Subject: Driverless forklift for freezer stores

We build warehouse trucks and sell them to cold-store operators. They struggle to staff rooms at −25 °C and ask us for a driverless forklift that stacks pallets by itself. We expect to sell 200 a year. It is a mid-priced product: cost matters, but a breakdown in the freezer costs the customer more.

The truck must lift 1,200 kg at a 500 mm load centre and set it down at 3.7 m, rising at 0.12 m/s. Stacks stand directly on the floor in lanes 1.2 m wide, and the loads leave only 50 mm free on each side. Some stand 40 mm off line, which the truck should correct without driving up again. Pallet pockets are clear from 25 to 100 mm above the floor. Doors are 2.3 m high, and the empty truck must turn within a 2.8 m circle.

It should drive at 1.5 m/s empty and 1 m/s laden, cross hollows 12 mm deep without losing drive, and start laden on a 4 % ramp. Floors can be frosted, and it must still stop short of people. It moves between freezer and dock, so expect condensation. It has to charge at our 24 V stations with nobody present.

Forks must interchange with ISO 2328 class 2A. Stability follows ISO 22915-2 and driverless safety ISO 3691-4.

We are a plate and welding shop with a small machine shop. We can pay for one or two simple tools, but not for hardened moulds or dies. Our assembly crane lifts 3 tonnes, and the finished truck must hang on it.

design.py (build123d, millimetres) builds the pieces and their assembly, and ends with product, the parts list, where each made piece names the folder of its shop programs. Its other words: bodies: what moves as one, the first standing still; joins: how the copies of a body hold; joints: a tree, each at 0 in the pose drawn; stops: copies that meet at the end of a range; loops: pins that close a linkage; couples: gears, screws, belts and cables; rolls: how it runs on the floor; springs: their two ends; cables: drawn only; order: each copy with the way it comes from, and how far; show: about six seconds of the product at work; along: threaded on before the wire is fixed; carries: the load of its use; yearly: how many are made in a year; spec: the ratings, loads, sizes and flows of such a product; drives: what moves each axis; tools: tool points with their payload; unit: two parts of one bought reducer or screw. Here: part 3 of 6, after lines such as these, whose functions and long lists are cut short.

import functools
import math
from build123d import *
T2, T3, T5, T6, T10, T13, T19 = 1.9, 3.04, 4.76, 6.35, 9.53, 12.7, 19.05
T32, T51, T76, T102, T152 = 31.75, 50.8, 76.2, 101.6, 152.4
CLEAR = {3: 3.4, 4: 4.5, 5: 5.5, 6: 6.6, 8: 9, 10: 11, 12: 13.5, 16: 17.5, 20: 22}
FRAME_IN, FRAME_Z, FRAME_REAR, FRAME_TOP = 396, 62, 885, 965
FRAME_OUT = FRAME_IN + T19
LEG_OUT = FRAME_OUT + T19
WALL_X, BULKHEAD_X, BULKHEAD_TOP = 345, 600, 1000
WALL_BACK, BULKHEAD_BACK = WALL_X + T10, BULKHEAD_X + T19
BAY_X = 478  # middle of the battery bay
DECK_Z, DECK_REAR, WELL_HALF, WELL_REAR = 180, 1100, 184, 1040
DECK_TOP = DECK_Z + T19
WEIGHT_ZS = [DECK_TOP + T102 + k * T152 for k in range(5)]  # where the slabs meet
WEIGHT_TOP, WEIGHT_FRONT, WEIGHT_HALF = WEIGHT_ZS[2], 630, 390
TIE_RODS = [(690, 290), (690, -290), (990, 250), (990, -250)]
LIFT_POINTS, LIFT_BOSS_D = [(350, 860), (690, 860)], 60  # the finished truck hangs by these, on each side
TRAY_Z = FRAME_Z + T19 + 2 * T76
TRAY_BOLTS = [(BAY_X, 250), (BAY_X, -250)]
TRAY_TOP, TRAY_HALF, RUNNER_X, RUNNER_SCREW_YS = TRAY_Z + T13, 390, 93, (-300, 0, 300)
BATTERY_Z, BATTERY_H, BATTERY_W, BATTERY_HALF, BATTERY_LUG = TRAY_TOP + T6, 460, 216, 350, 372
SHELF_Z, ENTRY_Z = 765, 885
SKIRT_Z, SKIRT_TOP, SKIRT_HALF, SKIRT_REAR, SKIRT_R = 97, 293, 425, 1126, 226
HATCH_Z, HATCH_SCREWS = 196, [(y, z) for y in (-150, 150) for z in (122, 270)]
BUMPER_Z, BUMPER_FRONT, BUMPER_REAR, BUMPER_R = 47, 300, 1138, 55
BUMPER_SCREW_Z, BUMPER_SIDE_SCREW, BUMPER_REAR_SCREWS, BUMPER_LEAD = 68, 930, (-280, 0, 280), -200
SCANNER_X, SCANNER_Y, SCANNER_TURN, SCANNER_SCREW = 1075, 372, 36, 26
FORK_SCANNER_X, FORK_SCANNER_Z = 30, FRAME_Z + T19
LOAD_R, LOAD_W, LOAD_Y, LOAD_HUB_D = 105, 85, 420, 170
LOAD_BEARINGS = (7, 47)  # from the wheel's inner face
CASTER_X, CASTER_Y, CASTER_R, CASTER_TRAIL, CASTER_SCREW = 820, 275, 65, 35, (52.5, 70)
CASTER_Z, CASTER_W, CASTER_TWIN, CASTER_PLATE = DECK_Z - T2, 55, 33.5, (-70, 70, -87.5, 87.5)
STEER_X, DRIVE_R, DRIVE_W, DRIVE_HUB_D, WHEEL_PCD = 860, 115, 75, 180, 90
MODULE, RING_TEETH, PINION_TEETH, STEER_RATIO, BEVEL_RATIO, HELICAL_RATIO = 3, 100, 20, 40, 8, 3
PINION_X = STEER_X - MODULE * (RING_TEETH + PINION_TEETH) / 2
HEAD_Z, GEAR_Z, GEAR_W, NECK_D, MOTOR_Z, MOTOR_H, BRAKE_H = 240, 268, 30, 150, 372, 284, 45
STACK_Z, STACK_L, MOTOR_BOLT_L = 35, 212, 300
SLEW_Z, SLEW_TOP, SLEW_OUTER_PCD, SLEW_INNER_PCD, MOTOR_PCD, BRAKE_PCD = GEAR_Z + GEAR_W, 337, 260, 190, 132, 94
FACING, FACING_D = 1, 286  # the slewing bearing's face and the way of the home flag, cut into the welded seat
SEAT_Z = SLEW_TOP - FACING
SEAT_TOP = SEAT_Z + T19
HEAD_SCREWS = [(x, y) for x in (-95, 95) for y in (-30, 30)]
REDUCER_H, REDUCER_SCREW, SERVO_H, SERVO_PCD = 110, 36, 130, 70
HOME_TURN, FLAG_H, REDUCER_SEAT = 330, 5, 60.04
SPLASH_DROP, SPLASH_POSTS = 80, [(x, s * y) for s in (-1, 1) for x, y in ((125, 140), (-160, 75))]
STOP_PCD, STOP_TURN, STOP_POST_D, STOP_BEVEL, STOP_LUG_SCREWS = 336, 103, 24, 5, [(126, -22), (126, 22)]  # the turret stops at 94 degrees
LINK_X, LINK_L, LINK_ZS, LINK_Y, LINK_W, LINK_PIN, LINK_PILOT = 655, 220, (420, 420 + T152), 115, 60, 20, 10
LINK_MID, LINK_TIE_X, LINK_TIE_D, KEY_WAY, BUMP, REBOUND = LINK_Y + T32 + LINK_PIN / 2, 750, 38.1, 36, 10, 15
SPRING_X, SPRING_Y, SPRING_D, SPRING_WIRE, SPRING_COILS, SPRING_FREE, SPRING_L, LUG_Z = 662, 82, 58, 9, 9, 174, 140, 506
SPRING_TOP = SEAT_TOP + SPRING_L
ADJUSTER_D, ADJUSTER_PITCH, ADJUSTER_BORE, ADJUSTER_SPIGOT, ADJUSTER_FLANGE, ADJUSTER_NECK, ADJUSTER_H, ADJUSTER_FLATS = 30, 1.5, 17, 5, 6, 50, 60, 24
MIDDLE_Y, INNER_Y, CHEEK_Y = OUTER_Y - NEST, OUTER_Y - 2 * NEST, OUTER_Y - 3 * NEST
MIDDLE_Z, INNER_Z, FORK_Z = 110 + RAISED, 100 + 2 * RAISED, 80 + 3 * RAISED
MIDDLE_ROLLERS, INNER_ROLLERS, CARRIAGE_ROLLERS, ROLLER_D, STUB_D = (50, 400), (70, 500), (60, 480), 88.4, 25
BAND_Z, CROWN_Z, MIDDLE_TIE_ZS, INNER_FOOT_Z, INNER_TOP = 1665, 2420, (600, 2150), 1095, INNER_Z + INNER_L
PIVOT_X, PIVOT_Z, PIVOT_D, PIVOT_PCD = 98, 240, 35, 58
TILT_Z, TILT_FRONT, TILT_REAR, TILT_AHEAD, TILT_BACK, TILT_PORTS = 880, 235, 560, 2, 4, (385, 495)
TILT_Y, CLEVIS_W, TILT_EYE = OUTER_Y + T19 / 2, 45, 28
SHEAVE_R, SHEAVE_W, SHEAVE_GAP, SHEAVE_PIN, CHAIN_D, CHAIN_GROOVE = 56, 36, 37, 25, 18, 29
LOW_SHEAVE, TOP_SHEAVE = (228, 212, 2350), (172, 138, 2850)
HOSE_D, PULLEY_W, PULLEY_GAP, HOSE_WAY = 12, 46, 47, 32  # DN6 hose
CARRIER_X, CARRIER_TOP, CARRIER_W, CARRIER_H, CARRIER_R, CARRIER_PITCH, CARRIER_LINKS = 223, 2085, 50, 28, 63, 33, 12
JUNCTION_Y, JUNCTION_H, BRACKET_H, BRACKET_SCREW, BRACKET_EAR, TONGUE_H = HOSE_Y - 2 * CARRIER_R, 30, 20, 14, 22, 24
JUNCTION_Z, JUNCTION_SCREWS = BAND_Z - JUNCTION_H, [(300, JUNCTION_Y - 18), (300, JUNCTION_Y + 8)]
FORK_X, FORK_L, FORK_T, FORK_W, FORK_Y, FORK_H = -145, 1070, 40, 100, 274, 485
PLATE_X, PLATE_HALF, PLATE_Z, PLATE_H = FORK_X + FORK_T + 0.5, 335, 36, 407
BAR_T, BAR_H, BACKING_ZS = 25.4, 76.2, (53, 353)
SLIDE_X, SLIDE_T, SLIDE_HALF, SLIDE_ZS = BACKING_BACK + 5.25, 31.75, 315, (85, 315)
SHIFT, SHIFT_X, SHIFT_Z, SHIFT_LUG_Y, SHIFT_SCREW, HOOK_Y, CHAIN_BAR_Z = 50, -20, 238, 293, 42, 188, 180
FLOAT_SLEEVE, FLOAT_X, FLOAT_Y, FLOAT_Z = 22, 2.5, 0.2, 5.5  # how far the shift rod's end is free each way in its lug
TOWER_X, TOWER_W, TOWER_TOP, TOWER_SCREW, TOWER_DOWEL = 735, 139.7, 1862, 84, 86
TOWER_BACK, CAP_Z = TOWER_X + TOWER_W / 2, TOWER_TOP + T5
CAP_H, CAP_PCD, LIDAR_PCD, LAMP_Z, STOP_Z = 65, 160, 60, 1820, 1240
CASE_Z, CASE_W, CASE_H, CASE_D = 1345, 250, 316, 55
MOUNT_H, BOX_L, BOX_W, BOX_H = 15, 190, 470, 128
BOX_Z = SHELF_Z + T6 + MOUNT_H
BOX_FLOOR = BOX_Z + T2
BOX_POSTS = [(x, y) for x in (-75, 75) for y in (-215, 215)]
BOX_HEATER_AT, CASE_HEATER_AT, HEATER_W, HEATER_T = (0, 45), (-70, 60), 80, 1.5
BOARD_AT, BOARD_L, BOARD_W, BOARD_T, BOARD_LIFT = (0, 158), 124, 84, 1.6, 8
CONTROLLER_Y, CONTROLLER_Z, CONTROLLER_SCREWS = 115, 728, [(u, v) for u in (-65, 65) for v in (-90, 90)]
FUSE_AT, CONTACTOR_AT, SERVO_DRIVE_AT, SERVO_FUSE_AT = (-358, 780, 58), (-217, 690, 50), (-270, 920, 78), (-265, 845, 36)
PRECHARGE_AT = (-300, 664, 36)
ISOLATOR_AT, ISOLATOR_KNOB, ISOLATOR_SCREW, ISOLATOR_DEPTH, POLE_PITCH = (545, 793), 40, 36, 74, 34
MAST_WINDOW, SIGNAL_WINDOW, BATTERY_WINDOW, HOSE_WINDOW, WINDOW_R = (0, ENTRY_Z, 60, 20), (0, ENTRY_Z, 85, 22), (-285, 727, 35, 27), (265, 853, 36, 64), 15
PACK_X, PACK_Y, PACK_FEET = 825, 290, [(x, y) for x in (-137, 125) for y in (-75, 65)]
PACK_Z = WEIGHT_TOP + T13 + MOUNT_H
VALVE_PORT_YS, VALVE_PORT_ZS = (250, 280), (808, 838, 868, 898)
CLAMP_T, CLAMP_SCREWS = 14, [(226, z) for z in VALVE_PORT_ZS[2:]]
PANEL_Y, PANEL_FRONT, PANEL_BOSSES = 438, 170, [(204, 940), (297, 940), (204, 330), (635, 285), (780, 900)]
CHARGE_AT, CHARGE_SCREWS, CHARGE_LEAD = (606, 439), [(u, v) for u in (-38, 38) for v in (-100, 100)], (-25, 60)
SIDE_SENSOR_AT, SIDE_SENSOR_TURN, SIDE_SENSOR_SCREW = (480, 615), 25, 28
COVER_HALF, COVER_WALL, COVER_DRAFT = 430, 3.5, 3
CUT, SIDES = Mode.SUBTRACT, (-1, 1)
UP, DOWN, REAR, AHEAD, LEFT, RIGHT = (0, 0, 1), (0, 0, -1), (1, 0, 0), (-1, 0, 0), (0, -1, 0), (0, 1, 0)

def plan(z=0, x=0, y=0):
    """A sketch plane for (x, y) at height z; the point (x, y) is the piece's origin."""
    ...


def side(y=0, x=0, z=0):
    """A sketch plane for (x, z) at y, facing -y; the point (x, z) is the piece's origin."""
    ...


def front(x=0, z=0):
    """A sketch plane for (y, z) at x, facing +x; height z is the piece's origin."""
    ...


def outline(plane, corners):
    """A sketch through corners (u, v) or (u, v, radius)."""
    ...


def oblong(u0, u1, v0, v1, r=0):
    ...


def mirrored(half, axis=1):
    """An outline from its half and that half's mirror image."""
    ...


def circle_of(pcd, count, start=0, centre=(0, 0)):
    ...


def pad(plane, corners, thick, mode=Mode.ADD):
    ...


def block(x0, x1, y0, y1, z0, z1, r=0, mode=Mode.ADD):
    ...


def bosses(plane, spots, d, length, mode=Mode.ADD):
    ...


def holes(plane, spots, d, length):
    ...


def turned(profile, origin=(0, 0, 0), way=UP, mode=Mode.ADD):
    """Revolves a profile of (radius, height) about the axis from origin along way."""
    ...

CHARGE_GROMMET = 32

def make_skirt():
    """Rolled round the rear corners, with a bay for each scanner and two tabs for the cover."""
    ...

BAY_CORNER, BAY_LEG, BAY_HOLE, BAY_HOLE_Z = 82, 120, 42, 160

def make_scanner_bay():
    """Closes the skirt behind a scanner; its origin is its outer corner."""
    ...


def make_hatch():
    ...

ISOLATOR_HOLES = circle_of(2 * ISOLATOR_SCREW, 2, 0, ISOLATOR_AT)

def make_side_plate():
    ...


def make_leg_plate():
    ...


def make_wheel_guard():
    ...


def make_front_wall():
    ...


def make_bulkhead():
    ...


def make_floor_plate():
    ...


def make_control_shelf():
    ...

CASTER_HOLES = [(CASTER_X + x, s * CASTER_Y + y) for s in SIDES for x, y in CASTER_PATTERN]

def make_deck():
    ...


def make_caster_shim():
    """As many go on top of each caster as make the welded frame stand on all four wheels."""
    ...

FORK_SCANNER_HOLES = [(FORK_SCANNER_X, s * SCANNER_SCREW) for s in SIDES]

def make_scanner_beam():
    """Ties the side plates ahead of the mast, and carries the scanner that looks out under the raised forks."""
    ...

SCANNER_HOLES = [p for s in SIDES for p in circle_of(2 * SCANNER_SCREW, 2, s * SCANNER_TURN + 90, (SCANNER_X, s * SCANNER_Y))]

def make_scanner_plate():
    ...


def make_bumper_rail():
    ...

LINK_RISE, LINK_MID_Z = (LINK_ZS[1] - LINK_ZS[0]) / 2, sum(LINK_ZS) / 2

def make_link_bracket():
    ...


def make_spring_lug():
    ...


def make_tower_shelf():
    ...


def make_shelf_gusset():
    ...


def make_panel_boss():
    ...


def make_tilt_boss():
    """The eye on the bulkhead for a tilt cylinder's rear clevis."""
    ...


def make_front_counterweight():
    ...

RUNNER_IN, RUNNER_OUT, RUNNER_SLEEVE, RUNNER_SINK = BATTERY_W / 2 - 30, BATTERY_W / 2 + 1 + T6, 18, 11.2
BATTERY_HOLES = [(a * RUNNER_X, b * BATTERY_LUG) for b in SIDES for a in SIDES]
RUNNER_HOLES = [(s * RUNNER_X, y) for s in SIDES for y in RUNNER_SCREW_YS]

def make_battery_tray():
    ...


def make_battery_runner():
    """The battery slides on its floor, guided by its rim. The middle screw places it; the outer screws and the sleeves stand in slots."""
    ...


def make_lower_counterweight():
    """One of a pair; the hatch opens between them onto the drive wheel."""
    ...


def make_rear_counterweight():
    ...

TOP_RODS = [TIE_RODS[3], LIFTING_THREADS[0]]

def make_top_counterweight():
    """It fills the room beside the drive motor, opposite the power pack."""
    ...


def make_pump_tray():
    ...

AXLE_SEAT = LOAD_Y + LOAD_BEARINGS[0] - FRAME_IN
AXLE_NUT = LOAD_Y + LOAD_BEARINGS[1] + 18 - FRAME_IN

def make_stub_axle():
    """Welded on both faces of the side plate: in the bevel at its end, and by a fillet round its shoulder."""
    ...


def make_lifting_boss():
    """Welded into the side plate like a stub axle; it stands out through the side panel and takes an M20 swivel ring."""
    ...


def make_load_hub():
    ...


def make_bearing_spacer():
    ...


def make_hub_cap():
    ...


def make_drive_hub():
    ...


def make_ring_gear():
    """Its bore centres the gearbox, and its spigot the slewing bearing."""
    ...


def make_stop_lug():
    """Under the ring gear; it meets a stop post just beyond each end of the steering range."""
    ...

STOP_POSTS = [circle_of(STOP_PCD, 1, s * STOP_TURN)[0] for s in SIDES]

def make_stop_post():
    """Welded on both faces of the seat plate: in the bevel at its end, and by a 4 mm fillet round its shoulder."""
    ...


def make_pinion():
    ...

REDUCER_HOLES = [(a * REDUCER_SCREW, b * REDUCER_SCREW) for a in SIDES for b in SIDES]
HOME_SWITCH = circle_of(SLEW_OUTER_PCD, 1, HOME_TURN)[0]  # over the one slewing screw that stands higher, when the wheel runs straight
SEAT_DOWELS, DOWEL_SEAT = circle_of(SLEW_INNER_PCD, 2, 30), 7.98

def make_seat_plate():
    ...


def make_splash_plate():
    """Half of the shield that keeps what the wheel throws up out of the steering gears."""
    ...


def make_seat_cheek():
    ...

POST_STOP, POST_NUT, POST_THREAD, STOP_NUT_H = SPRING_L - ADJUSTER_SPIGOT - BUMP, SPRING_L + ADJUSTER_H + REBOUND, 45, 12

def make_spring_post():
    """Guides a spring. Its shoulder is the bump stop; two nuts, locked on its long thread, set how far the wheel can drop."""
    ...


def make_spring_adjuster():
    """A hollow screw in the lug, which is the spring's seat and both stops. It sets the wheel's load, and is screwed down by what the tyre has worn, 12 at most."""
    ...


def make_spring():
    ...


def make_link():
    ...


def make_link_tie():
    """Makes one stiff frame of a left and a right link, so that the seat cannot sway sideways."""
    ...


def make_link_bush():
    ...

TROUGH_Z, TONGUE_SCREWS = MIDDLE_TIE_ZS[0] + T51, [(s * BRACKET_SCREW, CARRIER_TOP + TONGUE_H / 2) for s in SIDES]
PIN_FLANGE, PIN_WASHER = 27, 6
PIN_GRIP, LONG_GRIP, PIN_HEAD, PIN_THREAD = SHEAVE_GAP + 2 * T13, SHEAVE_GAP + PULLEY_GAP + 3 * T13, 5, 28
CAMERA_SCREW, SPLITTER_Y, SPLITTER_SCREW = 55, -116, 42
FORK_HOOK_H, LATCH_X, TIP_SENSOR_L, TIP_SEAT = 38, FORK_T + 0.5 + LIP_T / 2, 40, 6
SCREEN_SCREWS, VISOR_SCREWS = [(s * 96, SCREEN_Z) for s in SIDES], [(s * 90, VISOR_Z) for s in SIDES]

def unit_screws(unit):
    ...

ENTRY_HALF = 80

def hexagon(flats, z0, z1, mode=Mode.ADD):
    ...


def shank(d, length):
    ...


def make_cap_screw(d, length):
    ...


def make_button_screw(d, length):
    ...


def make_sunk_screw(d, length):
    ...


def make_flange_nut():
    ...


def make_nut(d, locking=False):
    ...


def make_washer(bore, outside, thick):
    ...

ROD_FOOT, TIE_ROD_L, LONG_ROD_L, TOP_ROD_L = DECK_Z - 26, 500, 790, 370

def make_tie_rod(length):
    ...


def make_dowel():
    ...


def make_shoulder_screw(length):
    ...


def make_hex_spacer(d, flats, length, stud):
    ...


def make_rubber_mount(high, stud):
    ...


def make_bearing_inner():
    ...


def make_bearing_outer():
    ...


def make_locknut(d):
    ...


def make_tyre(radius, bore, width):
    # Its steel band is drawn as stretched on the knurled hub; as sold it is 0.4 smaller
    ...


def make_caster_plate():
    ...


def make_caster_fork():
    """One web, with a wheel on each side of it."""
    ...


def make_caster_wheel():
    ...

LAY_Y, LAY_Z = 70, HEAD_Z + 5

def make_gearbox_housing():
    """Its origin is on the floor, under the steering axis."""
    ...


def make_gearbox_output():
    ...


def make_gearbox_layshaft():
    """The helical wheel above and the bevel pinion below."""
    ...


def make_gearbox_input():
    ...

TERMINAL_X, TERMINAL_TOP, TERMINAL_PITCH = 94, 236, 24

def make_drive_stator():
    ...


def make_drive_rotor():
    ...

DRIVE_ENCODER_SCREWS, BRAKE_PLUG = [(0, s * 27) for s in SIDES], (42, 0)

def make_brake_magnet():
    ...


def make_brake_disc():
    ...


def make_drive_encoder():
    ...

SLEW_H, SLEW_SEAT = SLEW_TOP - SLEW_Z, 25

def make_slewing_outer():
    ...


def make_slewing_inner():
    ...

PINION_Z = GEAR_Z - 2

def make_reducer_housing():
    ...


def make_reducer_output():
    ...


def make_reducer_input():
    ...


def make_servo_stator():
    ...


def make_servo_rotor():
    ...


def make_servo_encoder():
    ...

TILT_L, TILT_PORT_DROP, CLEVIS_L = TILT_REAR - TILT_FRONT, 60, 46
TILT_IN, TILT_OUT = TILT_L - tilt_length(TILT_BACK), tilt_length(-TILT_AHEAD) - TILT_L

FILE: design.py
def clevis(s):
    """A forked end whose pin is at the origin; s is the way to the cylinder."""
    pad(side(CLEVIS_W / 2), mirrored([(s * CLEVIS_L, 22), (-s * 22, 22, 21)]), CLEVIS_W)
    pad(side(10), oblong(*sorted((-s * 25, s * (TILT_EYE + 5))), -25, 25), 20, CUT)
    holes(side(CLEVIS_W / 2), [(0, 0)], LINK_PIN, CLEVIS_W)


def make_tilt_barrel():
    """The block under it holds the two load-holding valves."""
    near, far = 150 - TILT_IN, 180 + TILT_OUT
    with BuildPart() as part:
        clevis(-1)
        turned([(0, CLEVIS_L), (30, CLEVIS_L), (30, 228), (12.53, 228), (12.53, far), (25.03, far), (25.03, near), (0, near)], way=AHEAD)
        block(TILT_PORTS[0] - TILT_REAR - 15, TILT_PORTS[1] - TILT_REAR + 15, -14, 14, 6 - TILT_PORT_DROP, -26, 3)
        bosses(plan(-TILT_PORT_DROP), [(x - TILT_REAR, 0) for x in TILT_PORTS], 16, 6)
    return part.part


def make_tilt_rod():
    with BuildPart() as part:
        clevis(1)
        turned([(0, CLEVIS_L), (12.5, CLEVIS_L), (12.5, TILT_L - 180), (25, TILT_L - 180), (25, TILT_L - 150), (0, TILT_L - 150)], way=REAR)
    return part.part


SHIFT_FACE, SHIFT_PORTS, SHIFT_L, SHIFT_THREAD = CHEEK_Y - T19, (30, 135), 165, 55
SHIFT_WASHER_YS = (SHIFT_LUG_Y - FLOAT_Y - PIN_WASHER, SHIFT_LUG_Y + T19 + FLOAT_Y)
SHIFT_SHOULDER = SHIFT_WASHER_YS[0] - SHIFT_FACE


def make_shift_barrel():
    """Along z, with its flange face on z = 0."""
    with BuildPart() as part:
        block(-SHIFT_SCREW - 12, SHIFT_SCREW + 12, -30, 30, -12, 0, 12)
        turned([(0, -SHIFT_L), (30, -SHIFT_L), (30, 0), (18, 0), (18, 25), (0, 25)])
        turned([(0, -40 - 2 * SHIFT), (25.03, -40 - 2 * SHIFT), (25.03, -20), (12.53, -20), (12.53, 25), (0, 25)], mode=CUT)
        bosses(side(36), [(0, y - SHIFT_FACE) for y in SHIFT_PORTS], 14, 8)
        holes(plan(-12), [(s * SHIFT_SCREW, 0) for s in SIDES], CLEAR[10], 12)
    return part.part


def make_shift_rod():
    end = SHIFT_SHOULDER
    with BuildPart() as part:
        turned([(0, -40 - SHIFT), (25, -40 - SHIFT), (25, -20 - SHIFT), (12.5, -20 - SHIFT), (12.5, end), (8, end), (8, end + SHIFT_THREAD), (0, end + SHIFT_THREAD)])
    return part.part


ANCHOR_NECK, ANCHOR_TOP = 45, 86  # each anchor can be drawn down 30, which takes up 3 % of a chain


def make_chain_anchor():
    with BuildPart() as part:
        turned([*shank(16, 100), (8, ANCHOR_NECK), (0, ANCHOR_NECK)])
        pad(side(13), [(-11, ANCHOR_NECK), (11, ANCHOR_NECK), (11, ANCHOR_TOP, 6), (-11, ANCHOR_TOP, 6)], 26)
    return part.part


def make_fork_latch():
    with BuildPart() as part:
        turned([(0, -46), (3, -46), (4, -45), (4, -34), (6, -34), (6, 0), (5, 8), (5, 14), (12, 16), (12, 24), (0, 26)])
        hexagon(14, 0, 6)
    return part.part


BUMPER_HOLES = [((BUMPER_SIDE_SCREW, s * (LEG_OUT + T5), BUMPER_SCREW_Z), (0, s, 0)) for s in SIDES] + [((BUMPER_REAR + T5, y, BUMPER_SCREW_Z), REAR) for y in BUMPER_REAR_SCREWS]
BUMPER_AT = Vector(BUMPER_REAR, 0, BUMPER_Z)

def make_bumper():
    half, start = LEG_OUT + T5, BUMPER_FRONT - BUMPER_REAR
    ribs = [(0, -2), (36, -2, 9), (36, 15, 2), (31, 18, 1), (37, 21, 2), (37, 31, 2), (31, 34, 1), (36, 37, 2), (34, 52, 9), (0, 52)]
    with BuildPart() as part:
        with BuildLine():
            FilletPolyline((start, half), (T5, half), (T5, -half), (start, -half), radius=BUMPER_R + T5)
        sweep(outline(Plane(origin=(start, half, 0), x_dir=RIGHT, z_dir=REAR), ribs))
        for spot, way in BUMPER_HOLES:
            turned([(0, 0), (2.5, 0), (2.5, 10), (0, 10)], Vector(spot) - BUMPER_AT, way, CUT)
    return part.part


# ---------------------------------------------------------------- power pack and electrics

TANK_H, VALVE_FACE, VALVE_TOP, PUMP_AT, PUMP_LEAD_Z = 160, -120, 278, (48, 0), 267
PUMP_SCREWS, VALVE_SCREWS, PUMP_TOP = circle_of(144, 4, 45, PUMP_AT), [(-78, 26), (-46, -44)], TANK_H + 45
PRESSURE_AT, PRESSURE_L, PUMP_STUDS = (309, 883), 42, [(PUMP_AT[0], PUMP_LEAD_Z + k * TERMINAL_PITCH) for k in (-1, 0, 1)]


def make_oil_tank():
    with BuildPart() as part:
        block(VALVE_FACE + 8, 116, -100, 95, 0, TANK_H, 12)
        for x, y in PACK_FEET:
            block(min(x - 12, 90), max(x + 12, -90), y - 10, y + 10, 0, 5, 5)
        bosses(plan(TANK_H), [(-70, 56)], 30, 22)
        holes(plan(), PACK_FEET, CLEAR[6], 5)
        holes(plan(TANK_H - 18), PUMP_SCREWS + VALVE_SCREWS, 6, 18)
    return part.part


def make_valve_block():
    with BuildPart() as part:
        block(VALVE_FACE + 8, -12, -55, 34, TANK_H, VALVE_TOP)
        bosses(front(VALVE_FACE, PACK_Z), [(y - PACK_Y, z) for y in VALVE_PORT_YS for z in VALVE_PORT_ZS], 20, 8)
        holes(front(VALVE_FACE + 8, PACK_Z), [(PRESSURE_AT[0] - PACK_Y, PRESSURE_AT[1])], 12, 14)
        bosses(plan(VALVE_TOP), [(x, y) for x in (-94, -62, -30) for y in (-30, 12)], 30, 55)
        block(-104, -20, -20, 2, VALVE_TOP + 55, VALVE_TOP + 65, 3)
        holes(plan(TANK_H), VALVE_SCREWS, CLEAR[6], VALVE_TOP - TANK_H)
    return part.part


def make_pressure_sensor():
    with BuildPart() as part:
        turned([*shank(12, 12), (6, 0), (9.5, 0), (9.5, 32), (6, 32), (6, PRESSURE_L), (0, PRESSURE_L)])
        hexagon(19, 0, 8)
    return part.part


def make_hose_clamp():
    """Grips the four hoses that flex with the mast; its origin is on the front wall's back."""
    face = front(0, VALVE_PORT_ZS[2])
    with BuildPart() as part:
        pad(face, oblong(216, 296, VALVE_PORT_ZS[2] - 14, VALVE_PORT_ZS[3] + 14, 5), CLAMP_T)
        holes(face, [(y, z) for y in VALVE_PORT_YS for z in VALVE_PORT_ZS[2:]], HOSE_D, CLAMP_T)
        holes(face, CLAMP_SCREWS, CLEAR[6], CLAMP_T)
    return part.part


def make_pump_block():
    with BuildPart() as part:
        block(-12, 108, -60, 60, TANK_H, PUMP_TOP, 8)
        holes(plan(TANK_H), PUMP_SCREWS, CLEAR[6], PUMP_TOP - TANK_H)
    return part.part


def make_pump_motor():
    with BuildPart() as part:
        turned([(0, 0), (58, 0), (58, 20), (55, 22), (55, 145), (58, 147), (58, 170, 8), (0, 170)], (*PUMP_AT, PUMP_TOP))
        block(-11, 107, -59, 59, PUMP_TOP, PUMP_TOP + 10, 8)
        holes(plan(PUMP_TOP), PUMP_SCREWS, CLEAR[6], 10)
        pad(side(-50), oblong(PUMP_AT[0] - 16, PUMP_AT[0] + 16, PUMP_LEAD_Z - 38, PUMP_LEAD_Z + 38, 5), 10)
        bosses(side(-60), PUMP_STUDS, 20, 8)
    return part.part


CHARGE_SOCKET, POWER_SOCKET = (-50, -370, 310), (47, BATTERY_HALF + 17.5, 330)
PLUG_W, PLUG_T, PLUG_L, PLUG_NOSE = 70, 33, 108, 30  # SBX 350


def plug_nose(x, y, z, more, mode=Mode.ADD):
    """The mating end of the battery connector below the height z, with its detent."""
    w, t = PLUG_W / 2 - 4 + more, PLUG_T / 2 - 3 + more
    block(x - w, x + w, y - t, y + t, z - PLUG_NOSE - more, z, 2, mode)
    pad(front(x - 8 - more), [(y + t, z - 12 - more), (y + t + 0.5, z - 9), (y + t, z - 8 + more)], 16 + 2 * more, mode)


def make_battery():
    """It goes in from the right until its foot meets the stop screws; the charge socket is on its left end, the power socket and the pulling eye on its right."""
    (x, y, z), (u, v, mouth) = CHARGE_SOCKET, POWER_SOCKET
    with BuildPart() as part:
        block(-BATTERY_W / 2, BATTERY_W / 2, -BATTERY_HALF, BATTERY_HALF, 0, BATTERY_H, 12)
        block(-105, 105, 8.5 - BATTERY_LUG, BATTERY_LUG + 16, 0, 8, 8)
        block(u - PLUG_W / 2, u + PLUG_W / 2, BATTERY_HALF - 5, v + PLUG_T / 2, mouth - PLUG_L, mouth, 3)
        plug_nose(u, v, mouth, 0.1, CUT)
        block(x - 28, x + 28, y - 18, -BATTERY_HALF + 5, z, z + 60, 4)
        pad(front(-5), oblong(BATTERY_HALF - 10, BATTERY_HALF + 38, 60, 110, 10), 10)
        holes(front(-5), [(BATTERY_HALF + 18, 85)], 22, 10)
        holes(plan(), BATTERY_HOLES[2:], CLEAR[10], 8)
        holes(plan(BATTERY_H - 20), [(0, s * 200) for s in SIDES], 12, 20)  # for lifting eyes
    return part.part


def make_battery_plug():
    """It is pulled upward by its handle, in the opening of the right side plate."""
    with BuildPart() as part:
        block(-PLUG_W / 2, PLUG_W / 2, -PLUG_T / 2, PLUG_T / 2, 0, PLUG_L - PLUG_NOSE, 3)
        plug_nose(0, 0, 0, 0)
        block(-50, 50, PLUG_T / 2 - 4, 58, 40, 56, 10)
        block(-41, 41, PLUG_T / 2 + 4, 46, 40, 56, 6, CUT)
    return part.part


def make_isolator():
    """Its flange lies inside the side plate on z = 0, and its knob stands outside the right panel."""
    neck = PANEL_Y + T2 + 1 - FRAME_IN
    with BuildPart() as part:
        block(-ISOLATOR_SCREW - 8, ISOLATOR_SCREW + 8, -29, 29, -12, 0, 10)
        turned([(0, 14 - ISOLATOR_DEPTH), (28, 14 - ISOLATOR_DEPTH), (28, 0), (ISOLATOR_KNOB / 2, 0), (ISOLATOR_KNOB / 2, neck + 4, 2), (0, neck + 4)])
        block(-6, 6, -17, 17, neck, neck + 24, 4)
        bosses(plan(-ISOLATOR_DEPTH), circle_of(POLE_PITCH, 2), 16, 14)
        holes(plan(-12), circle_of(2 * ISOLATOR_SCREW, 2), 6, 12)
    return part.part


STUD_TOP, PLUS, MINUS, CAN_PLUG, ENCODER_PLUG, TORQUE_OFF = 72, (40, 30), (-40, 60), (-48, -28), (8, -4), (48, -6)
PHASES = [(u, -55) for u in (-10, 18, 46)]


def make_motor_controller():
    with BuildPart() as part:
        block(-75, 75, -100, 100, 0, 12, 8)
        block(-66, 66, -78, 78, 12, 60, 10)
        bosses(plan(60), [PLUS, MINUS, *PHASES, CAN_PLUG, ENCODER_PLUG, TORQUE_OFF], 22, STUD_TOP - 60)
        holes(plan(), CONTROLLER_SCREWS, CLEAR[6], 12)
    return part.part


def wall_unit(width, length, high, half, studs, upright=True):
    """A housing on a foot with two screw holes, and its terminals."""
    turn = (lambda u, v: (u, v)) if upright else (lambda u, v: (v, u))
    for (u, v), z in ((turn(width / 2, half + 8), 6), (turn(width / 2, length / 2), high - 8)):
        block(-u, u, -v, v, 0, z, 4)
    bosses(plan(high - 8), studs, 16, 8)
    holes(plan(), [turn(0, s * half) for s in SIDES], CLEAR[6], 6)


FUSE_H, CONTACTOR_H, SERVO_DRIVE_H, SERVO_FUSE_H = 42, 62, 46, 30
SERVO_DRIVE_PLUGS, SERVO_FUSE_STUDS = [(24 * k, -25) for k in range(-2, 3)], [(s * 15, 0) for s in SIDES]


def make_fuse_holder():
    with BuildPart() as part:
        wall_unit(40, 96, FUSE_H, FUSE_AT[2], [(0, -30), (0, 0), (0, 30)])
    return part.part


def make_steering_fuse():
    with BuildPart() as part:
        wall_unit(24, 56, SERVO_FUSE_H, SERVO_FUSE_AT[2], SERVO_FUSE_STUDS, False)
    return part.part


PRECHARGE_H, PRECHARGE_STUDS = 36, [(u, 0) for u in (-18, 0, 18)]


def make_precharge_relay():
    with BuildPart() as part:
        wall_unit(36, 56, PRECHARGE_H, PRECHARGE_AT[2], PRECHARGE_STUDS, False)
    return part.part


def make_contactor():
    with BuildPart() as part:
        wall_unit(44, 80, CONTACTOR_H, CONTACTOR_AT[2], [(0, -22), (0, 0), (0, 22)])
    return part.part


def make_servo_drive():
    with BuildPart() as part:
        wall_unit(90, 136, SERVO_DRIVE_H, SERVO_DRIVE_AT[2], SERVO_DRIVE_PLUGS, False)
    return part.part


def unit_sockets(unit):
    columns, rows = unit[3]
    return [(16 * (k - (columns - 1) / 2), 18 * (row - (rows - 1) / 2)) for row in range(rows) for k in range(columns)]


def make_box_unit(unit):
    """A housed electronic unit with two feet and rows of keyed sockets."""
    (x, y), (length, width, high), *_ = unit
    feet = [(u - x, v - y) for u, v in unit_screws(unit)]
    with BuildPart() as part:
        block(-length / 2, length / 2, -width / 2, width / 2, 0, high, 3)
        block(feet[0][0] - 7, feet[1][0] + 7, feet[0][1] - 7, feet[1][1] + 7, 0, 3, 3)
        bosses(plan(high), unit_sockets(unit), 11, 6)
        holes(plan(), feet, CLEAR[4], 3)
    return part.part


def make_cable_entry():
    with BuildPart() as part:
        for more, z0, z1 in ((3, 0, 2), (0, -T2, 0), (0.8, -T2 - 1.5, -T2)):
            block(-ENTRY_HALF - more, ENTRY_HALF + more, -10 - more, 10 + more, z0, z1, 4 + more)
        block(3 - ENTRY_HALF, ENTRY_HALF - 3, -5, 5, -5, 5, 3, CUT)
    return part.part


def make_edge_guard(place, wall):
    """Rubber channel round the edge of a cable window; the wall lies under z = 0."""
    across, up = place[2:]
    with BuildPart() as part:
        for more, z0, z1 in ((3, 0, 2), (0, -wall, 0), (0.8, -wall - 1.5, -wall)):
            block(-across - more, across + more, -up - more, up + more, z0, z1, WINDOW_R + more)
        block(2 - across, across - 2, 2 - up, up - 2, -wall - 2, 2, WINDOW_R - 2, CUT)
    return part.part


def make_grommet(bore, hole):
    r, rim = hole / 2, hole / 2 + 1.5
    with BuildPart() as part:
        turned([(bore / 2, -2), (rim, -2), (rim, 0), (r, 0), (r, T2), (rim, T2), (rim, T2 + 2), (bore / 2, T2 + 2)])
    return part.part


def make_heater():
    with BuildPart() as part:
        block(-HEATER_W / 2, HEATER_W / 2, -25, 25, 0, HEATER_T, 3)
        block(-10, 10, -8, 8, HEATER_T, 8, 2)
    return part.part


# ---------------------------------------------------------------- sensors, lamps and controls

def make_charge_plate():
    with BuildPart() as part:
        block(-50, 50, -113, 113, 0, 14, 6)
        for s in SIDES:
            block(s * 18 - 12, s * 18 + 12, -90, 90, 14, 16, 3)
        block(-3, 3, -40, 40, 14, 16, 2)  # the pilot contact
        holes(plan(), [CHARGE_LEAD], CHARGE_GROMMET + 6, 3)
        holes(plan(), CHARGE_SCREWS, CLEAR[4], 14)
    return part.part


SCANNER_PLUG = (-46, 53)


def make_scanner():
    with BuildPart() as part:
        turned([(0, 0), (38, 0), (38, 52, 4), (26, 54), (33, 82), (36, 82), (36, 92, 4), (0, 92)])
        block(-55, 0, -24, 24, 0, 45, 6)
        bosses(plan(45), [(SCANNER_PLUG[0], 0)], 14, 8)
        holes(plan(), [(0, s * SCANNER_SCREW) for s in SIDES], 5, 10)
    return part.part


def make_side_sensor():
    with BuildPart() as part:
        block(-42, 42, -26, 26, 0, 48, 8)
        block(-50, 62, 26, 30, 0, 62, 1)
        turned([(0, 48), (18, 48), (16, 58, 4), (0, 58)], (-12, -2, 0))
        holes(plan(), [(s * SIDE_SENSOR_SCREW, 0) for s in SIDES], 5, 10)
    return part.part


def make_lidar():
    with BuildPart() as part:
        turned([(0, 0), (41, 0), (41, 16), (39, 17), (39, 50), (41, 51), (41, 62, 3), (0, 62)])
        holes(plan(), circle_of(LIDAR_PCD, 3), 4, 10)
    return part.part


STUD_L, BUTTON_L = 12, 30


def make_line_lamp():
    with BuildPart() as part:
        turned([*shank(12, STUD_L), (6, 0), (23, 0), (23, 46, 18), (0, 46)])
    return part.part


def make_stop_button():
    with BuildPart() as part:
        turned([*shank(22, BUTTON_L), (11, 0), (18, 0), (18, 4), (10, 5), (10, 12), (18, 13), (18, 24, 8), (0, 24)])
    return part.part


def make_push_button():
    with BuildPart() as part:
        turned([*shank(22, BUTTON_L), (11, 0), (15, 0), (14, 8), (11, 8), (11, 10), (0, 10)])
    return part.part


def make_key_switch():
    with BuildPart() as part:
        turned([*shank(22, BUTTON_L), (11, 0), (15, 0), (14, 12), (0, 12)])
        pad(front(-1), oblong(-11, 11, 10, 36, 6), 2)
    return part.part


SCREEN_DEPTH = 20


def make_touch_screen():
    with BuildPart() as part:
        block(-104, 104, -58, 58, 0, 9, 6)
        block(-85, 85, -49, 49, -SCREEN_DEPTH, 0, 3)
        block(-82, 82, -47, 47, 8, 9, mode=CUT)
        holes(plan(), [(u, 0) for u, _ in SCREEN_SCREWS], 4, 7.5)
    return part.part


def make_depth_camera():
    with BuildPart() as part:
        block(-120, 120, -28, 28, 0, 26, 10)
        holes(plan(24), [(u, 0) for u in (-70, 0, 70)], 24, 2)
        holes(plan(), [(u, 0) for u, _ in VISOR_SCREWS], 4, 10)
    return part.part


def make_antenna():
    with BuildPart() as part:
        turned([*shank(10, STUD_L), (5, 0), (9, 0), (9, 12), (5.5, 15), (5, 56, 3), (0, 56)])
    return part.part


def make_probe():
    with BuildPart() as part:
        turned([*shank(10, STUD_L), (5, 0), (10, 0), (10, 45), (4, 50), (4, 185), (11, 190), (11, 220, 4), (0, 220)])
    return part.part


def make_proximity_switch():
    """Its face is set flush with the seat's facing."""
    with BuildPart() as part:
        turned([*shank(12, T19 - FACING), (6, 34), (0, 34)])
        hexagon(17, 0, 4)
    return part.part


def make_rest_sensor():
    with BuildPart() as part:
        block(-42, 14, -26, 26, 0, 40, 6)
        turned([*shank(12, T13), (6, 0), (0, 0)])
    return part.part


def make_tip_sensor():
    """A smooth barrel: once its set screw is eased, it draws out of the tip with its plug."""
    with BuildPart() as part:
        turned([*shank(12, TIP_SENSOR_L), (6, 0), (7.5, 0), (7.5, TIP_SEAT - 2), (0, TIP_SEAT - 2)])
    return part.part


SPLITTER_H, SPLITTER_PLUGS = 26, [(0, 14 * k) for k in range(-2, 3)]


def make_sensor_splitter():
    with BuildPart() as part:
        block(-11, 11, -35, 35, 0, SPLITTER_H - 6, 3)
        block(-10, 10, -SPLITTER_SCREW - 7, SPLITTER_SCREW + 7, 0, 4, 4)
        bosses(plan(SPLITTER_H - 6), SPLITTER_PLUGS, 11, 6)
        holes(plan(), [(0, s * SPLITTER_SCREW) for s in SIDES], CLEAR[5], 4)
    return part.part


def make_pallet_camera():
    with BuildPart() as part:
        block(-12, 12, -45, 45, 0, 42, 3)
        block(-10, 10, -CAMERA_SCREW - 8, CAMERA_SCREW + 8, 0, 4, 4)
        holes(front(-12), [(s * 25, 24) for s in SIDES], 16, 1.5)
        holes(plan(), [(0, s * CAMERA_SCREW) for s in SIDES], CLEAR[5], 4)
    return part.part


def make_mast_sensor(half, width, high):
    with BuildPart() as part:
        block(8 - half, half - 8, -width / 2, width / 2, 0, high, 4)
        block(-half - 7, half + 7, -10, 10, 0, 4, 4)
        holes(plan(), [(s * half, 0) for s in SIDES], CLEAR[5], 4)
    return part.part


BRACKET_HOLES = [(s * BRACKET_SCREW, -BRACKET_EAR) for s in SIDES]


def make_junction():
    """Under the band: the lines from the body come up into its rear, and go down from its front into the energy chain."""
    with BuildPart() as part:
        block(-27, 89, -30, 20, 0, JUNCTION_H, 3)
        holes(plan(0, CARRIER_X, JUNCTION_Y), JUNCTION_SCREWS, CLEAR[8], JUNCTION_H)
        holes(plan(), BRACKET_HOLES, 5, 12)
    return part.part


def carrier_links(length):
    """A straight length of energy chain below z = 0."""
    block(-CARRIER_W / 2, CARRIER_W / 2, -CARRIER_H / 2, CARRIER_H / 2, -length, 0, 2)
    block(5 - CARRIER_W / 2, CARRIER_W / 2 - 5, 3.5 - CARRIER_H / 2, CARRIER_H / 2 - 3.5, -length, 0, mode=CUT)


def make_carrier_strand():
    """The moving end of the energy chain: its bracket, and the upper links, which never reach the loop."""
    with BuildPart() as part:
        carrier_links(CARRIER_LINKS * CARRIER_PITCH)
        for k in range(CARRIER_LINKS):
            z = -(k + 0.5) * CARRIER_PITCH
            block(5 - CARRIER_W / 2, CARRIER_W / 2 - 5, -CARRIER_H / 2, CARRIER_H / 2, z - 9, z + 9, mode=CUT)
        block(3 - CARRIER_W / 2, CARRIER_W / 2 - 3, CARRIER_H / 2 - 7, CARRIER_H / 2, 0, TONGUE_H)
        holes(side(CARRIER_H / 2, 0, CARRIER_TOP), TONGUE_SCREWS, 5, 7)
    return part.part


def make_carrier_bracket():
    with BuildPart() as part:
        carrier_links(BRACKET_H)
        block(3 - CARRIER_W / 2, CARRIER_W / 2 - 3, -BRACKET_EAR - 7, -CARRIER_H / 2, -4, 0)
        holes(plan(-4), BRACKET_HOLES, CLEAR[5], 4)
    return part.part


# ---------------------------------------------------------------- places

def at(x, y, z, way=UP, across=None):
    """A place whose z points along way and whose x points across."""
    return Location(Plane(origin=(x, y, z), x_dir=across or (RIGHT if way[0] else REAR), z_dir=way))


def out(s):
    return (0, s, 0)


def heading(turn):
    return (math.cos(math.radians(turn)), math.sin(math.radians(turn)), 0)


def on_wall(y, z, high=0):
    return at(BULKHEAD_BACK + high, y, z, REAR)


def on_axis(z, spots=((0, 0),), way=UP, x=STEER_X):
    return [at(x + u, v, z, way) for u, v in spots]


def in_box(spots, z, way=UP):
    return [at(BAY_X + x, y, z, way) for x, y in spots]


def on_case(y, z, depth=0, way=REAR):
    return at(CASE_FACE - depth, y, CASE_Z + z, way)


def hanger_ys(y, gap=SHEAVE_GAP):
    return [y + s * (gap + T13) / 2 for s in SIDES]


PANEL_OUT, CASE_FACE, BAND_TOP = PANEL_Y + T2, TOWER_BACK + CASE_D + 2 * T2, BAND_Z + T51
BRAKE_Z, SERVO_Z = MOTOR_Z + MOTOR_H, SEAT_TOP + REDUCER_H
BOX_POST_L = 130
LID_Z, BOARD_Z = BOX_FLOOR + BOX_POST_L + T2, BOX_Z + BOARD_LIFT
BOX_HEATER, CASE_HEATER = (BAY_X + BOX_HEATER_AT[0], BOX_W / 2 - T2, BOX_Z + BOX_HEATER_AT[1]), (TOWER_BACK + T2, CASE_HEATER_AT[0], CASE_Z + CASE_HEATER_AT[1])
LINK_OUT, LINK_SHOULDER, SPLASH_Z = LINK_MID + LINK_PIN / 2, LINK_PIN + LINK_PILOT, SEAT_Z - SPLASH_DROP - T2
SLIDE_MID, SLIDE_TOP, SLIDE_BOTTOM = SLIDE_X + SLIDE_T / 2, FORK_Z + SLIDE_ZS[1] + BAR_H, FORK_Z + SLIDE_ZS[0]
CAMERA_Z, PLATE_TOP = FORK_Z + BACKING_ZS[0] + BAR_H, FORK_Z + PLATE_Z + PLATE_H
ROLLERS = [(s, y, z0 + z) for y, z0, zs in ((MIDDLE_Y, MIDDLE_Z, MIDDLE_ROLLERS), (INNER_Y, INNER_Z, INNER_ROLLERS), (CHEEK_Y, FORK_Z, CARRIAGE_ROLLERS)) for s in SIDES for z in zs]
SHEAVES = [(x, s * y, z) for x, y, z in (LOW_SHEAVE, TOP_SHEAVE) for s in SIDES]
HANGER_HALF = SHEAVE_GAP / 2 + T13
PIN_SIDES, PIN_GRIPS = (1, -1, -1, 1), (PIN_GRIP, PIN_GRIP, PIN_GRIP, LONG_GRIP)
PIN_PLACES = [at(x, y + k * HANGER_HALF, z, out(k), UP) for (x, y, z), k in zip(SHEAVES, PIN_SIDES)]
PIN_ENDS = [at(x, y + k * (HANGER_HALF - grip), z, out(-k)) for (x, y, z), k, grip in zip(SHEAVES, PIN_SIDES, PIN_GRIPS)]
# the front screws go in from outside, the rear ones from inside
TILT_PINS = [(x, s * TILT_Y, k * s) for x, k in ((TILT_FRONT, 1), (TILT_REAR, -1)) for s in SIDES]
TILT_ENDS = [at(x, y - k * CLEVIS_W / 2, TILT_Z, out(-k)) for x, y, k in TILT_PINS]
ROD_TOPS = [(x, y, WEIGHT_TOP + T13 * (y > 0)) for x, y in TIE_RODS[:3]] + [(x, y, WEIGHT_ZS[4]) for x, y in TOP_RODS]
PIVOT_PLACES = [at(PIVOT_X, s * FRAME_OUT, PIVOT_Z, out(s), UP) for s in SIDES]
# place of the plate's top, and its thickness: band, inner foot, middle tie, chain bar
ANCHORS = [(x, s * y, z, t) for x, y, z, t in (
    (LOW_SHEAVE[0] + SHEAVE_R, LOW_SHEAVE[1], BAND_TOP, T51), (LOW_SHEAVE[0] - SHEAVE_R, LOW_SHEAVE[1], INNER_FOOT_Z + T76, T76),
    (TOP_SHEAVE[0] + SHEAVE_R, TOP_SHEAVE[1], MIDDLE_TIE_ZS[1] + T51, T51), (TOP_SHEAVE[0] - SHEAVE_R, TOP_SHEAVE[1], FORK_Z + CHAIN_BAR_Z + T19, T19)) for s in SIDES]
LINKS = [(s, z) for z in LINK_ZS for s in SIDES]
LOAD_RINGS = [at(0, s * (LOAD_Y + y), LOAD_R, out(s)) for s in SIDES for y in LOAD_BEARINGS]
SLIDES = [at(SLIDE_MID, 0, SLIDE_BOTTOM, DOWN), at(SLIDE_MID, 0, SLIDE_TOP)]
PINION_PLACE = Rot(Z=180 / PINION_TEETH)
SENSOR_SLANT = (math.cos(math.radians(SIDE_SENSOR_TURN)), 0, math.sin(math.radians(SIDE_SENSOR_TURN)))
BAY_AT = (SKIRT_REAR - SKIRT_R + BAY_CORNER, SKIRT_HALF - SKIRT_R + BAY_CORNER)
HEAD_LIFT = 5.25 * math.tan(math.radians(COVER_DRAFT))
PLUG_AT = Vector(BAY_X, 0, BATTERY_Z) + Vector(POWER_SOCKET)
FORKS = [at(FORK_X, s * FORK_Y, FORK_Z) for s in SIDES]

if __name__ == "__main__":
    cap, button, sunk = make_cap_screw, make_button_screw, make_sunk_screw

    def many(piece, places):
        return [place * piece for place in places]

    assembly = Compound(children=[
        *many(make_side_plate(), [at(0, s * (FRAME_IN + T19 / 2), LOAD_R) for s in SIDES]),  # Side plate
        *many(make_leg_plate(), [at(BAY_X, s * (FRAME_OUT + T19 / 2), FRAME_Z) for s in SIDES]),  # Leg plate
        *many(make_wheel_guard(), [at(LOAD_R + 8, s * (FRAME_OUT + 42), 70) for s in SIDES]),  # Wheel guard
        Location((WALL_X, 0, FRAME_Z)) * make_front_wall(),  # Front wall-1
        Location((BULKHEAD_X, 0, FRAME_Z)) * make_bulkhead(),  # Bulkhead-1
        Location((BAY_X, 0, FRAME_Z)) * make_floor_plate(),  # Floor plate-1
        Location((BAY_X, 0, SHELF_Z)) * make_control_shelf(),  # Control shelf-1
        Location((STEER_X, 0, DECK_Z)) * make_deck(),  # Deck-1
        Location((SCANNER_X, 0, SKIRT_Z - T10)) * make_scanner_plate(),  # Scanner plate-1
        Location((SKIRT_REAR, 0, SKIRT_Z)) * make_skirt(),  # Skirt-1
        *many(make_scanner_bay(), [at(BAY_AT[0], s * BAY_AT[1], SKIRT_Z, UP, way) for s, way in zip(SIDES, (LEFT, REAR))]),  # Scanner bay
        at(BAY_AT[0] + BAY_HOLE, -BAY_AT[1], BAY_HOLE_Z, LEFT) * make_grommet(6, 10),  # Grommet-1
        Location((FORK_SCANNER_X, 0, FRAME_Z)) * make_scanner_beam(),  # Scanner beam-1
        Location((BUMPER_REAR, 0, BUMPER_Z)) * make_bumper_rail(),  # Bumper rail-1
        *many(make_link_bracket(), [at(LINK_X, s * (LINK_Y + T32), LINK_MID_Z, (0, 0, -s)) for s in SIDES]),  # Link bracket
        *many(make_spring_lug(), [at(SPRING_X, s * SPRING_Y, LUG_Z) for s in SIDES]),  # Spring lug
        Location((TOWER_X, 0, BULKHEAD_TOP)) * make_tower_shelf(),  # Tower shelf-1
        *many(make_shelf_gusset(), [at(BULKHEAD_BACK, s * 111, BULKHEAD_TOP) for s in SIDES]),  # Shelf gusset
        *many(make_panel_boss(), [at(x, s * FRAME_OUT, z, out(s)) for s in SIDES for x, z in PANEL_BOSSES]),  # Panel boss
        *many(make_tilt_boss(), [at(TILT_REAR, s * TILT_Y, TILT_Z) for s in SIDES]),  # Tilt boss
        *many(make_stub_axle(), [at(0, s * FRAME_IN, LOAD_R, out(s)) for s in SIDES]),  # Stub axle
        *many(make_lifting_boss(), [at(x, s * FRAME_IN, z, out(s)) for s in SIDES for x, z in LIFT_POINTS]),  # Lifting boss

        Location(BUMPER_AT) * make_bumper(),  # Bumper-1
        *many(cap(5, 12), [at(*(Vector(p) - Vector(w) * T5), tuple(-Vector(w))) for p, w in BUMPER_HOLES]),  # Bumper screw
        *many(make_scanner(), [*(at(SCANNER_X, s * SCANNER_Y, SKIRT_Z, UP, heading(s * SCANNER_TURN)) for s in SIDES), at(FORK_SCANNER_X, 0, FORK_SCANNER_Z, UP, AHEAD)]),  # Safety scanner
        *many(cap(5, 16), [at(x, y, SKIRT_Z - T10, DOWN) for x, y in SCANNER_HOLES]),  # Scanner screw
        *many(cap(5, 25), [at(x, y, FRAME_Z, DOWN) for x, y in FORK_SCANNER_HOLES]),  # Beam screw
        Location((SKIRT_REAR, 0, HATCH_Z)) * make_hatch(),  # Hatch-1
        *many(button(6, 12), [at(SKIRT_REAR + T3, y, z, REAR) for y, z in HATCH_SCREWS]),  # Hatch screw

        *many(make_load_hub(), [at(0, s * LOAD_Y, LOAD_R, out(s)) for s in SIDES]),  # Load hub
        *many(make_tyre(LOAD_R, LOAD_HUB_D, LOAD_W), [at(0, s * LOAD_Y, LOAD_R, out(s)) for s in SIDES]),  # Load tyre
        *many(make_bearing_inner(), LOAD_RINGS),  # Wheel bearing inner
        *many(make_bearing_outer(), LOAD_RINGS),  # Wheel bearing outer
        *many(make_bearing_spacer(), [at(0, s * (FRAME_IN + AXLE_SEAT + 18), LOAD_R, out(s)) for s in SIDES]),  # Bearing spacer
        *many(make_locknut(40), [at(0, s * (FRAME_IN + AXLE_NUT), LOAD_R, out(s)) for s in SIDES]),  # Axle locknut
        *many(make_hub_cap(), [at(0, s * (LOAD_Y + LOAD_W), LOAD_R, out(s)) for s in SIDES]),  # Hub cap
        *many(make_caster_shim(), [at(CASTER_X, s * CASTER_Y, CASTER_Z) for s in SIDES]),  # Caster shim
        *many(make_caster_plate(), [at(CASTER_X, s * CASTER_Y, CASTER_Z) for s in SIDES]),  # Caster plate
        *many(make_caster_fork(), [at(CASTER_X, s * CASTER_Y, CASTER_Z) for s in SIDES]),  # Caster fork
        *many(make_caster_wheel(), [at(CASTER_X + CASTER_TRAIL, s * CASTER_Y + k * CASTER_TWIN, CASTER_R, RIGHT) for s in SIDES for k in SIDES]),  # Caster wheel
        *many(cap(10, 25), [at(x, y, CASTER_Z - 8, DOWN) for x, y in CASTER_HOLES]),  # Caster screw

        Location((STEER_X, 0, SEAT_Z)) * make_seat_plate(),  # Seat plate-1
        *many(make_seat_cheek(), [at(LINK_X + LINK_L, s * (LINK_Y + T32), SEAT_TOP, UP, (-s, 0, 0)) for s in SIDES]),  # Seat cheek
        *many(make_stop_post(), on_axis(SEAT_Z, STOP_POSTS, DOWN)),  # Stop post
        *many(make_dowel(), on_axis(SLEW_TOP - 12, SEAT_DOWELS)),  # Seat dowel
        *many(make_spring_post(), [at(SPRING_X, s * SPRING_Y, SEAT_TOP) for s in SIDES]),  # Spring post
        *many(make_spring(), [at(SPRING_X, s * SPRING_Y, SEAT_TOP) for s in SIDES]),  # Spring
        *many(make_spring_adjuster(), [at(SPRING_X, s * SPRING_Y, SPRING_TOP) for s in SIDES]),  # Spring adjuster
        *many(make_locknut(ADJUSTER_D), [at(SPRING_X, s * SPRING_Y, LUG_Z + T19) for s in SIDES]),  # Adjuster locknut
        *many(make_flange_nut(), [at(SPRING_X, s * SPRING_Y, SEAT_TOP + POST_NUT) for s in SIDES]),  # Droop nut
        *many(make_nut(12, True), [at(SPRING_X, s * SPRING_Y, SEAT_TOP + POST_NUT + STOP_NUT_H) for s in SIDES]),  # Post nut
        *many(make_link(), [at(LINK_X, s * LINK_MID, z) for s, z in LINKS]),  # Link
        *many(make_link_tie(), [at(LINK_TIE_X, 0, z, RIGHT) for z in LINK_ZS]),  # Link tie
        *many(make_link_bush(), [at(x, s * LINK_MID, z, RIGHT) for s, z in LINKS for x in (LINK_X, LINK_X + LINK_L)]),  # Link bush
        *many(make_shoulder_screw(LINK_SHOULDER), [at(x, s * LINK_OUT, z, out(s)) for x in (LINK_X, LINK_X + LINK_L) for s, z in sorted(LINKS)]),  # Link screw
        Location((STEER_X, 0, SLEW_Z)) * make_slewing_inner(),  # Slewing inner ring-1
        Location((STEER_X, 0, SLEW_Z)) * make_slewing_outer(),  # Slewing outer ring-1
        *many(cap(8, 45), on_axis(SEAT_TOP, circle_of(SLEW_INNER_PCD, 6))),  # Seat screw
        *many(cap(8, 45), on_axis(SLEW_Z + SLEW_SEAT, circle_of(SLEW_OUTER_PCD, 6, 30)[:5]) + on_axis(SLEW_Z + SLEW_SEAT + FLAG_H, [HOME_SWITCH])),  # Slewing screw
        *many(make_washer(8.4, 14, FLAG_H), on_axis(SLEW_Z + SLEW_SEAT, [HOME_SWITCH])),  # Home spacer
        Location((STEER_X, 0, GEAR_Z)) * make_ring_gear(),  # Ring gear-1
        Location((STEER_X, 0, GEAR_Z - T10)) * make_stop_lug(),  # Stop lug-1
        *many(cap(8, 25), on_axis(GEAR_Z - T10, STOP_LUG_SCREWS, DOWN)),  # Stop lug screw
        Location((STEER_X, 0, 0)) * make_gearbox_housing(),  # Gearbox housing-1
        at(STEER_X, 0, DRIVE_R, RIGHT) * make_gearbox_output(),  # Gearbox output-1
        Location((STEER_X, 0, MOTOR_Z)) * make_gearbox_input(),  # Gearbox input-1
        Location((STEER_X, LAY_Y, LAY_Z)) * make_gearbox_layshaft(),  # Gearbox layshaft-1
        *many(cap(10, 50), on_axis(HEAD_Z, HEAD_SCREWS, DOWN)),  # Gearbox screw
        at(STEER_X, 0, DRIVE_R, RIGHT) * make_drive_hub(),  # Drive hub-1
        at(STEER_X, -DRIVE_W / 2, DRIVE_R, RIGHT) * make_tyre(DRIVE_R, DRIVE_HUB_D, DRIVE_W),  # Drive tyre-1
        *many(cap(12, 30), [at(STEER_X + u, -2, DRIVE_R - v, LEFT) for u, v in circle_of(WHEEL_PCD, 5)]),  # Wheel screw
        Location((STEER_X, 0, MOTOR_Z)) * make_drive_stator(),  # Drive stator-1
        Location((STEER_X, 0, MOTOR_Z)) * make_drive_rotor(),  # Drive rotor-1
        *many(cap(8, MOTOR_BOLT_L), on_axis(BRAKE_Z, circle_of(MOTOR_PCD, 4, 45))),  # Motor screw
        Location((STEER_X, 0, BRAKE_Z)) * make_brake_magnet(),  # Brake magnet-1
        Location((STEER_X, 0, BRAKE_Z)) * make_brake_disc(),  # Brake disc-1
        *many(cap(5, 55), on_axis(BRAKE_Z + BRAKE_H, circle_of(BRAKE_PCD, 3, 60))),  # Brake screw
        Location((STEER_X, 0, BRAKE_Z + BRAKE_H)) * make_drive_encoder(),  # Drive encoder-1
        *many(cap(4, 10), on_axis(BRAKE_Z + BRAKE_H + 3, DRIVE_ENCODER_SCREWS)),  # Encoder screw
        Location((PINION_X, 0, SEAT_TOP)) * make_reducer_housing(),  # Reducer housing-1
        Location((PINION_X, 0, SEAT_TOP)) * PINION_PLACE * make_reducer_output(),  # Reducer output-1
        Location((PINION_X, 0, SEAT_TOP)) * make_reducer_input(),  # Reducer input-1
        *many(cap(6, 25), on_axis(SEAT_TOP + 12, REDUCER_HOLES, x=PINION_X)),  # Reducer screw
        Location((PINION_X, 0, PINION_Z)) * PINION_PLACE * make_pinion(),  # Pinion-1
        at(PINION_X, 0, PINION_Z, DOWN) * make_washer(6.6, 26, 2),  # Pinion washer-1
        at(PINION_X, 0, PINION_Z - 2, DOWN) * cap(6, 16),  # Pinion screw-1
        Location((PINION_X, 0, SERVO_Z)) * make_servo_stator(),  # Steering stator-1
        Location((PINION_X, 0, SERVO_Z)) * make_servo_rotor(),  # Steering rotor-1
        Location((PINION_X, 0, SERVO_Z + SERVO_H)) * make_servo_encoder(),  # Steering encoder-1
        *many(cap(4, 16), on_axis(SERVO_Z + 8, circle_of(SERVO_PCD, 4, 45), x=PINION_X)),  # Servo screw
        *many(make_proximity_switch(), on_axis(SEAT_TOP, [HOME_SWITCH])),  # Home switch
        *many(make_hex_spacer(6, 10, SPLASH_DROP, 10), on_axis(SEAT_Z, SPLASH_POSTS, DOWN)),  # Splash post
        *many(make_splash_plate(), [at(STEER_X, 0, SPLASH_Z + T2, DOWN), at(STEER_X, 0, SPLASH_Z)]),  # Splash plate
        *many(cap(6, 12), on_axis(SPLASH_Z, SPLASH_POSTS, DOWN)),  # Splash screw

        *many(make_lower_counterweight(), [at(STEER_X, 0, WEIGHT_ZS[0], DOWN), at(STEER_X, 0, DECK_TOP)]),  # Lower counterweight
        *many(make_rear_counterweight(), [at(STEER_X, 0, z) for z in WEIGHT_ZS[:2]]),  # Rear counterweight
        *many(make_top_counterweight(), [at(STEER_X, 0, z) for z in WEIGHT_ZS[2:4]]),  # Top counterweight
        Location((PACK_X, PACK_Y, WEIGHT_TOP)) * make_pump_tray(),  # Pump tray-1
        *many(make_tie_rod(TIE_ROD_L), [at(x, y, ROD_FOOT + TIE_ROD_L) for x, y in TIE_RODS[:3]]),  # Tie rod
        Location((*TOP_RODS[0], ROD_FOOT + LONG_ROD_L)) * make_tie_rod(LONG_ROD_L),  # Long tie rod-1
        Location((*TOP_RODS[1], WEIGHT_TOP - 30 + TOP_ROD_L)) * make_tie_rod(TOP_ROD_L),  # Top rod-1
        *many(make_washer(21, 37, 3), [at(*top) for top in ROD_TOPS]),  # Tie washer
        *many(make_nut(20), [at(x, y, z + 3) for x, y, z in ROD_TOPS]),  # Tie nut
        *many(make_nut(20), [at(x, y, DECK_Z, DOWN) for x, y in TIE_RODS]),  # Deck nut
        *many(make_front_counterweight(), [at(BAY_X, 0, FRAME_Z + T19 + k * T76) for k in range(2)]),  # Front counterweight
        Location((BAY_X, 0, TRAY_Z)) * make_battery_tray(),  # Battery tray-1
        *many(sunk(12, 180), [at(x, y, TRAY_TOP) for x, y in TRAY_BOLTS]),  # Tray bolt
        *many(make_battery_runner(), [at(BAY_X, 0, TRAY_TOP, UP, (s, 0, 0)) for s in SIDES]),  # Battery runner
        *many(sunk(5, 16), in_box(RUNNER_HOLES, BATTERY_Z)),  # Runner screw
        *many(make_washer(10.5, RUNNER_SLEEVE - 0.1, T6), in_box(BATTERY_HOLES, TRAY_TOP)),  # Runner sleeve
        *many(cap(10, 16), in_box(BATTERY_HOLES[:2], BATTERY_Z)),  # Battery stop screw
        Location((BAY_X, 0, BATTERY_Z)) * make_battery(),  # Battery-1
        *many(cap(10, 25), in_box(BATTERY_HOLES[2:], BATTERY_Z + 8)),  # Battery screw
        Location(PLUG_AT) * make_battery_plug(),  # Battery plug-1
        at(ISOLATOR_AT[0], FRAME_IN, ISOLATOR_AT[1], RIGHT) * make_isolator(),  # Isolator-1
        *many(cap(6, 30), [at(x, FRAME_OUT, z, RIGHT) for x, z in ISOLATOR_HOLES]),  # Isolator screw

        *many(make_rubber_mount(MOUNT_H, 6), [at(PACK_X + x, PACK_Y + y, PACK_Z - MOUNT_H) for x, y in PACK_FEET] + in_box(BOX_POSTS, BOX_Z - MOUNT_H)),  # Rubber mount
        Location((PACK_X, PACK_Y, PACK_Z)) * make_oil_tank(),  # Oil tank-1
        Location((PACK_X, PACK_Y, PACK_Z)) * make_valve_block(),  # Valve block-1
        Location((PACK_X, PACK_Y, PACK_Z)) * make_pump_block(),  # Pump block-1
        Location((PACK_X, PACK_Y, PACK_Z)) * make_pump_motor(),  # Pump motor-1
